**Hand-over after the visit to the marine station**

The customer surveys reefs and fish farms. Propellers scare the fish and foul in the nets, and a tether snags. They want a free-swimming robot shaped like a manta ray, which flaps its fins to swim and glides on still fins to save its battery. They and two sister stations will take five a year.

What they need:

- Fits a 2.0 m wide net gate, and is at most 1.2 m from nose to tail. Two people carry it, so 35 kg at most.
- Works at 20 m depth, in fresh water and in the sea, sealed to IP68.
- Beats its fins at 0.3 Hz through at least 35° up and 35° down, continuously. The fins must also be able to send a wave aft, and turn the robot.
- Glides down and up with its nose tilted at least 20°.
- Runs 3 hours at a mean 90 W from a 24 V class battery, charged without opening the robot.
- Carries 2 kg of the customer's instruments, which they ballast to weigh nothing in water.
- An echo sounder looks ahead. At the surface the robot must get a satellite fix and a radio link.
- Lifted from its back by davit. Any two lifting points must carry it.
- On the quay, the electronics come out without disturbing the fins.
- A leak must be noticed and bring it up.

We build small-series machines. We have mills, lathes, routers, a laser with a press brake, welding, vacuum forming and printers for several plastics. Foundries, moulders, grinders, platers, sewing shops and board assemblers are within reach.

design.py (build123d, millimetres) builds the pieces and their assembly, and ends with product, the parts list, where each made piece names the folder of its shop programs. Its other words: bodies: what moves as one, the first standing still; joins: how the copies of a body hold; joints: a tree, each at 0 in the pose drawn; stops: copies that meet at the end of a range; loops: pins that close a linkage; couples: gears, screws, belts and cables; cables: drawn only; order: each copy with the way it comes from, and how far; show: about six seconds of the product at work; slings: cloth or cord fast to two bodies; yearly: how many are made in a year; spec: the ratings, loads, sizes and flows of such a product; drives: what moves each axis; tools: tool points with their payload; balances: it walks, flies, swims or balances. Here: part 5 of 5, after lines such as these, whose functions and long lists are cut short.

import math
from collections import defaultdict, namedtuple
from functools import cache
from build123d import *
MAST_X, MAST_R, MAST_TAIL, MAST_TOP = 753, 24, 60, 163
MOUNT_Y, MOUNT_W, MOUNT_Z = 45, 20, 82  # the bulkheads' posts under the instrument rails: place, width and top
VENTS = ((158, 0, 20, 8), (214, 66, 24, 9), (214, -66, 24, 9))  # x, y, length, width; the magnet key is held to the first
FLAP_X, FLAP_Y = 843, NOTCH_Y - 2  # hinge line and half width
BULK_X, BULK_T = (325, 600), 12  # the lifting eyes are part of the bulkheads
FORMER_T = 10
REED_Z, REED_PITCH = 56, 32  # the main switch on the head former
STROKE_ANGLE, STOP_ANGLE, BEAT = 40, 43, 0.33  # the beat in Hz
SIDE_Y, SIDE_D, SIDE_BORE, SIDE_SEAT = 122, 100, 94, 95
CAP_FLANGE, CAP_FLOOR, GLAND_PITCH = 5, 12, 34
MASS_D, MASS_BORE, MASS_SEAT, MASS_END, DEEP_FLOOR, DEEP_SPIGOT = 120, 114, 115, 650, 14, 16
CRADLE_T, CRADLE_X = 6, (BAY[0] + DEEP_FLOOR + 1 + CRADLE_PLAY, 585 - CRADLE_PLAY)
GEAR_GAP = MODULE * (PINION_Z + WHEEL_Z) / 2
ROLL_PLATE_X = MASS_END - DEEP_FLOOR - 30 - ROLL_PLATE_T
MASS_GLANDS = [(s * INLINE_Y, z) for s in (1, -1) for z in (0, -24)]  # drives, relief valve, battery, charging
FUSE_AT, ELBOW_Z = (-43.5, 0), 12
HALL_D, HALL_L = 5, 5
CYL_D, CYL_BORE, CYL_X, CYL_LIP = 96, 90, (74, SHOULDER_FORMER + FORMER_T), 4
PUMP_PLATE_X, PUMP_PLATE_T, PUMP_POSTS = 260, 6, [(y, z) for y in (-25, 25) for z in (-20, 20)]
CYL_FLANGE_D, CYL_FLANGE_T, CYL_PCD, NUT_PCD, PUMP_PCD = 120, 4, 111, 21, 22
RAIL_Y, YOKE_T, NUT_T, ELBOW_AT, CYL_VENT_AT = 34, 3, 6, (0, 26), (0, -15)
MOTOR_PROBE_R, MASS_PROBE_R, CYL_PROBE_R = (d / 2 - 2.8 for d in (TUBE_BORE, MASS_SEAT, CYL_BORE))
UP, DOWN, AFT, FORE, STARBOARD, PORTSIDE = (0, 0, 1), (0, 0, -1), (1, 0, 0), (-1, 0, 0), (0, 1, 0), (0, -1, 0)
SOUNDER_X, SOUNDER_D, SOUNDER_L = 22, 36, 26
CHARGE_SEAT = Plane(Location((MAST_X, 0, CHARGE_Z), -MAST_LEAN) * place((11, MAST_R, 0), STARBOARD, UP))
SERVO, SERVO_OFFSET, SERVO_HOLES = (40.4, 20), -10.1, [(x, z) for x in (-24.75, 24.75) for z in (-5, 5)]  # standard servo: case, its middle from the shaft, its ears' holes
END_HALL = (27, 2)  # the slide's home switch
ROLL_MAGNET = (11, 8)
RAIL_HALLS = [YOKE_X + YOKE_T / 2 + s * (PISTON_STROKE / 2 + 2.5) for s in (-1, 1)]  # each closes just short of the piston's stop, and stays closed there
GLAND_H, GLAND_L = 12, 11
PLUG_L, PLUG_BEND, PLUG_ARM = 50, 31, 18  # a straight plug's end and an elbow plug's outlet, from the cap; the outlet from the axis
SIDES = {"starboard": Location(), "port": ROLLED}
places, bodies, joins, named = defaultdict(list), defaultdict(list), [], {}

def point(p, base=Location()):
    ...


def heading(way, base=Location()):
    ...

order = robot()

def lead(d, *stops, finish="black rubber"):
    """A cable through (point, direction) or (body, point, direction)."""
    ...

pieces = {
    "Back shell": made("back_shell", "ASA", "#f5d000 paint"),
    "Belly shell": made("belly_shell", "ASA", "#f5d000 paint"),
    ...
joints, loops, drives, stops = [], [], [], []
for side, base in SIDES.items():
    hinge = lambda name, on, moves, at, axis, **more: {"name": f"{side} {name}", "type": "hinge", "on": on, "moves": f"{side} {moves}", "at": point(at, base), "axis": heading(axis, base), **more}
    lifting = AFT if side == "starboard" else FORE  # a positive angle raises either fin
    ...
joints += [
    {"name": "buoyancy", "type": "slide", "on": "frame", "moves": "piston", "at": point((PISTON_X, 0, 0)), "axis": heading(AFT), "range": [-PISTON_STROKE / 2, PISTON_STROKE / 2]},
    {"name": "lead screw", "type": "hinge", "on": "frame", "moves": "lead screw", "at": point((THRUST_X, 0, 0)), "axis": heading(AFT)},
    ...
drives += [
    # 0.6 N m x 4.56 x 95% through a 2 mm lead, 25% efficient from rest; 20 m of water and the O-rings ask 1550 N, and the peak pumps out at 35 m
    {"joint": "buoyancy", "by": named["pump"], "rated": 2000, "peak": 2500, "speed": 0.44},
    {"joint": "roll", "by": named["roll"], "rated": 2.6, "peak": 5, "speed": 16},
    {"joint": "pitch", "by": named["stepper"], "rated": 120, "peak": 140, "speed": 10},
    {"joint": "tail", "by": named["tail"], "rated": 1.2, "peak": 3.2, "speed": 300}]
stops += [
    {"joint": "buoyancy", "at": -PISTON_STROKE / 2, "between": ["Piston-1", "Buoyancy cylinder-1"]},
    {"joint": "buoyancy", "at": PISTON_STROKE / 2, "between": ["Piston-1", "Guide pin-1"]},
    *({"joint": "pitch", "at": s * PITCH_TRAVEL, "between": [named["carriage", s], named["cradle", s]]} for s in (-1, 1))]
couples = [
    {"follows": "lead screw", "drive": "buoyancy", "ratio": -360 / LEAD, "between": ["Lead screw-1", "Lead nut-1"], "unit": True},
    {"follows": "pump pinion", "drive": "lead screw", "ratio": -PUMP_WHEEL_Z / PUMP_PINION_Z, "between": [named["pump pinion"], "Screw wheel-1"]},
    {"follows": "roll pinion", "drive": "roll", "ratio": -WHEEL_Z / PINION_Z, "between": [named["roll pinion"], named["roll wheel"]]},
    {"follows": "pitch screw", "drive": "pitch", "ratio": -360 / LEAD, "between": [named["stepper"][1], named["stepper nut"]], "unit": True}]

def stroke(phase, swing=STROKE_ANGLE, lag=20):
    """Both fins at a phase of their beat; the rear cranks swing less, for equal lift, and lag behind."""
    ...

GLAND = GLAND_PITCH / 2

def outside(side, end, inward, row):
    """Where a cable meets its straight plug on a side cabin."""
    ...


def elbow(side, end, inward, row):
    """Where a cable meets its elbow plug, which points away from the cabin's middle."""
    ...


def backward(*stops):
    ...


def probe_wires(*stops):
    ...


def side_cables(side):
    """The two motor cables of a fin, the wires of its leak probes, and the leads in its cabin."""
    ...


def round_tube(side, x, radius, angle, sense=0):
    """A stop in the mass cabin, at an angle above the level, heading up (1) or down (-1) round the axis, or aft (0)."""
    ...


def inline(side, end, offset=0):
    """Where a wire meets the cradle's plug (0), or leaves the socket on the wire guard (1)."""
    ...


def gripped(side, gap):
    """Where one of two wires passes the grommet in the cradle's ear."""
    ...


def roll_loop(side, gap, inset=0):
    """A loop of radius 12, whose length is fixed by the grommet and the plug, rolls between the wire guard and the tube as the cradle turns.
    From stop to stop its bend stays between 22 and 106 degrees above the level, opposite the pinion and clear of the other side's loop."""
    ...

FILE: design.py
def battery_wire(gap, finish):
    """A rolling loop above the pack takes up the slide."""
    return [lead(3, ("carriage", (525, -14 - gap, 0), (-1, 0, 0.6)), ("carriage", (505, -14 - gap, 5), FORE), ("carriage", (480, -14 - gap, 5), FORE),
                 ("cradle", *round_tube(-1, 480, LOOP_R[0], LOOP_START - 1.1 * gap)), ("cradle", *round_tube(-1, 540, LOOP_R[0], 33 - 1.1 * gap)), gripped(-1, gap), *roll_loop(-1, gap), finish=finish),
            lead(3, inline(-1, 1, gap - 1.5), BATTERY_MOUTH, finish=finish)]


def hall_wires(*stops):
    """Supply, ground and signal of a Hall switch, side by side."""
    shifted = lambda stop, k: (*stop[:-2], tuple(Vector(stop[-2]) + Vector(0, 0, k)), stop[-1])
    return [lead(1, *(shifted(stop, k) for stop in stops), finish=f"{colour} rubber") for k, colour in ((-1, "red"), (0, "black"), (1, "yellow"))]


LOOP_X, LOOP_R, LOOP_START, LOOP_BEND = ROLL_PLATE_X - 5.5, (53, 28.5), 49, 64
MASS_MOUTH, BATTERY_MOUTH = (((MASS_END - DEEP_FLOOR, *MASS_GLANDS[k]), AFT) for k in (0, 2))
FUSE_ENDS = [((MASS_END - DEEP_FLOOR - 12, FUSE_AT[0], z), AFT) for z in (-9, 9)]
CHARGE_PINS = [((MASS_END - GLAND_L, MASS_GLANDS[3][0] + y, MASS_GLANDS[3][1]), FORE) for y in (-1.5, 1.5)]
PUMP_MOUTH = CYL_X[1] + CYL_FLANGE_T - DEEP_FLOOR - 2
cables = [
    *side_cables(1), *side_cables(-1),
    # buoyancy, reed and sounder cables
    lead(6, ((CYL_X[1] + CYL_FLANGE_T + ELBOW_Z, 3, ELBOW_AT[1]), STARBOARD), ((305, 58, 20), (-0.1, 1, -0.15)), elbow(1, -1, 1, 1)),
    lead(6, ((VENTS[0][0], 11, REED_Z), (0, 1, -0.1)), ((154, 42, 42), (-0.15, 0.7, -0.7)), ((150, 66, 18), (0, 1, -0.7)), ((180, 100, -6), (1, 0.2, -0.2)), ((232, SIDE_Y - GLAND, -GLAND), AFT), outside(1, -1, 1, -1)),
    lead(6, ((SOUNDER_X + SOUNDER_L, 0, 0), AFT), ((67, -19, 0), PORTSIDE), ((67, -68, 0), PORTSIDE), ((87, -88, 0), AFT), ((115, -88, 0), AFT), ((232, GLAND - SIDE_Y, -GLAND), AFT), outside(-1, -1, 1, -1)),
    # mass, battery, link, mast and servo cables
    lead(6, MASS_MOUTH, ((MASS_END + GLAND_H, *MASS_GLANDS[0]), AFT), ((682, 50, 7), (0, 1, 0.2)), ((682, 86, 14), (0, 1, 0.15)), ((663, SIDE_Y - GLAND, GLAND), FORE), outside(1, 1, 1, 1)),
    lead(6, BATTERY_MOUTH, ((MASS_END + GLAND_H, *MASS_GLANDS[2]), AFT), ((683, -9, -4), (0, 1, -0.15)), ((683, 84, -GLAND), STARBOARD), ((663, SIDE_Y - GLAND, -GLAND), FORE), outside(1, 1, 1, -1)),
    lead(6, *backward(outside(1, 1, -1, 1)), ((666, SIDE_Y + GLAND, 10), (1, 0, -0.3)), ((694, 109, 0), PORTSIDE), ((694, -109, 0), PORTSIDE), ((666, -SIDE_Y - GLAND, 10), (-1, 0, 0.3)), outside(-1, 1, -1, 1)),
    lead(6, ((MAST_X, 0, MAST_TOP - 12), DOWN), ((MAST_X, 0, 45), DOWN), ((705, -26, 14), (-1, -0.8, 0)), ((678, -70, 15), PORTSIDE), outside(-1, 1, 1, 1)),
    lead(6, ((FLAP_X + SERVO_OFFSET - SERVO[0] / 2, -174, 0), FORE), ((710, -174, -2), FORE), ((676, -141, -11), (0, 1, -0.15)), outside(-1, 1, 1, -1)),
    # charging cable
    lead(6, (tuple(CHARGE_SEAT.from_local_coords((-7, 0, -12))), DOWN), ((MAST_X + 14, 0, 75), DOWN), ((MAST_X + 12, 0, 30), DOWN), ((738, -12, -12), (-1, -0.5, -0.5)), ((MASS_END + PLUG_L, *MASS_GLANDS[3]), FORE)),
    # in the mass cabin: battery, charging lead with its fuse, stepper, roll motor, the two home switches and the leak probe
    *battery_wire(0, "red rubber"), *battery_wire(3, "black rubber"),
    lead(2, CHARGE_PINS[0], ((624, -31.5, -24), FORE), ((615, -37.5, -16.5), (0, -0.6, 0.8)), FUSE_ENDS[0], finish="red rubber"),
    lead(2, *backward(FUSE_ENDS[1]), ((617, -42, 15), UP), ((624, -37, 20), AFT), ((630, -33, 10), (0, 0.3, -1)), BATTERY_MOUTH, finish="red rubber"),
    lead(2, CHARGE_PINS[1], ((636, -28.5, -24), FORE), ((629, -29, -12), UP), BATTERY_MOUTH),
    *(lead(3, ("cradle", (553, 21, 39 - gap), STARBOARD), ("cradle", (563, 44, 31 - gap), (0.8, 0.3, -0.6)), gripped(1, gap), *roll_loop(1, gap)) for gap in (0, 3)),
    lead(3, inline(1, 1), MASS_MOUTH),
    *probe_wires(((MASS_END - CAP_FLANGE - DEEP_SPIGOT - 1.5, 4.5, 1 - MASS_PROBE_R), (0, 1, 0.1)), ((627, 30, -44), (0, 1, 0.7)), ((630, 40, -12), (0.1, -0.3, 1)), MASS_MOUTH),
    lead(3, ((621, 12, 27), STARBOARD), ((629, 24, 17), (0.2, 0.5, -1)), MASS_MOUTH),
    *hall_wires(("cradle", (CRADLE_X[1] + HALL_L, *END_HALL), AFT), ("cradle", (CRADLE_X[1] + CRADLE_T + 1, 30, 2), STARBOARD), ("cradle", *round_tube(1, CRADLE_X[1] + CRADLE_T + 1, 42, 14, 1)),
                *roll_loop(1, 1.5, 3.5)),
    *hall_wires(((ROLL_PLATE_X + HALL_L, *ROLL_MAGNET), AFT), ((611, 17, 6), (1, 0.7, -0.3)), ((626, 19, 4), AFT), MASS_MOUTH),
    # in the buoyancy unit: leak probe, pump motor and the two end switches
    *probe_wires(((CYL_X[1] - DEEP_SPIGOT - 1.5, 4.5, 1 - CYL_PROBE_R), (0, 1, 0.4)), ((279, 15, -28), (0.1, 0, 1)), ((PUMP_MOUTH, 14, 8), (0, -0.3, 1)), ((PUMP_MOUTH, *ELBOW_AT), (0.1, -0.6, 0.8))),
    lead(3, ((184, -12, -GEAR_GAP), PORTSIDE), ((197, -25, -24), (1, -0.1, 0.3)), ((PUMP_PLATE_X, -35, 0), (1, 0, 0.15)), ((268, -35, 1), (1, 0, 0.15)), ((PUMP_MOUTH - 1, -22, 8), (0, 0.8, 0.6)), ((PUMP_MOUTH, *ELBOW_AT), (0.1, 0.8, 0.6))),
    *(wire for x, z in zip(RAIL_HALLS, (1.5, -1.5)) for wire in hall_wires(
        ((x, RAIL_Y + 1, 0), STARBOARD), ((x + 7, 41.5, z), AFT), ((PUMP_PLATE_X + PUMP_PLATE_T, 41.5, z), AFT), ((274, 34, 2 + z), (0.5, -1, 0.2)),
        ((PUMP_MOUTH - 1, 20, 8 + z), (0, -0.8, 0.6)), ((PUMP_MOUTH, *ELBOW_AT), (0.1, -0.8, 0.6))))]

product = {
    "name": "Bionic manta ray underwater robot",
    "yearly": 5,
    "pieces": pieces,
    "bodies": {"frame": bodies["frame"], **bodies},
    "joins": joins,
    "joints": joints,
    "loops": loops,
    "couples": couples,
    "stops": stops,
    "drives": drives,
    "slings": [[panel, "frame", f"{side} fin"] for side in SIDES for panel in named[side, "skin"]],
    "cables": cables,
    "order": order,
    "balances": True,
    "tools": [{"on": "Instrument rail-1", "at": point((sum(BULK_X) / 2, 0, MOUNT_Z + FORMER_T)), "payload_kg": 2}],  # instruments across both rails, ballasted to weigh nothing in water
    "show": [*({"move": stroke(phase), "seconds": 1 / (8 * BEAT), "steady": True} for phase in range(45, 451, 45)),
             {"move": {**stroke(90, 25, 0), "buoyancy": 30, "pitch": -15, "tail": 20}, "seconds": 1},
             {"move": {"buoyancy": -30, "pitch": 15, "roll": 45, "tail": -20}, "seconds": 1.2},
             {"move": {**stroke(0, lag=0), "buoyancy": 0, "pitch": 0, "roll": 0, "tail": 0}, "seconds": 0.8}],
    "spec": {"grams": 30000,
             "size": [1754, 1010, None], "volts": 24, "watts": 90, "ip": 68, "run_hours": 3,
             "loads": [{"on": "Piston-1", "newtons": 1250, "way": heading(AFT)},  # 20 m of water
                       {"on": "Front bulkhead-1", "newtons": 800, "way": heading(UP)},  # one sling, with the robot full of water
                       *({"joint": f"starboard {end} crank", "newton_metres": 8} for end in ("front", "rear"))]},
}
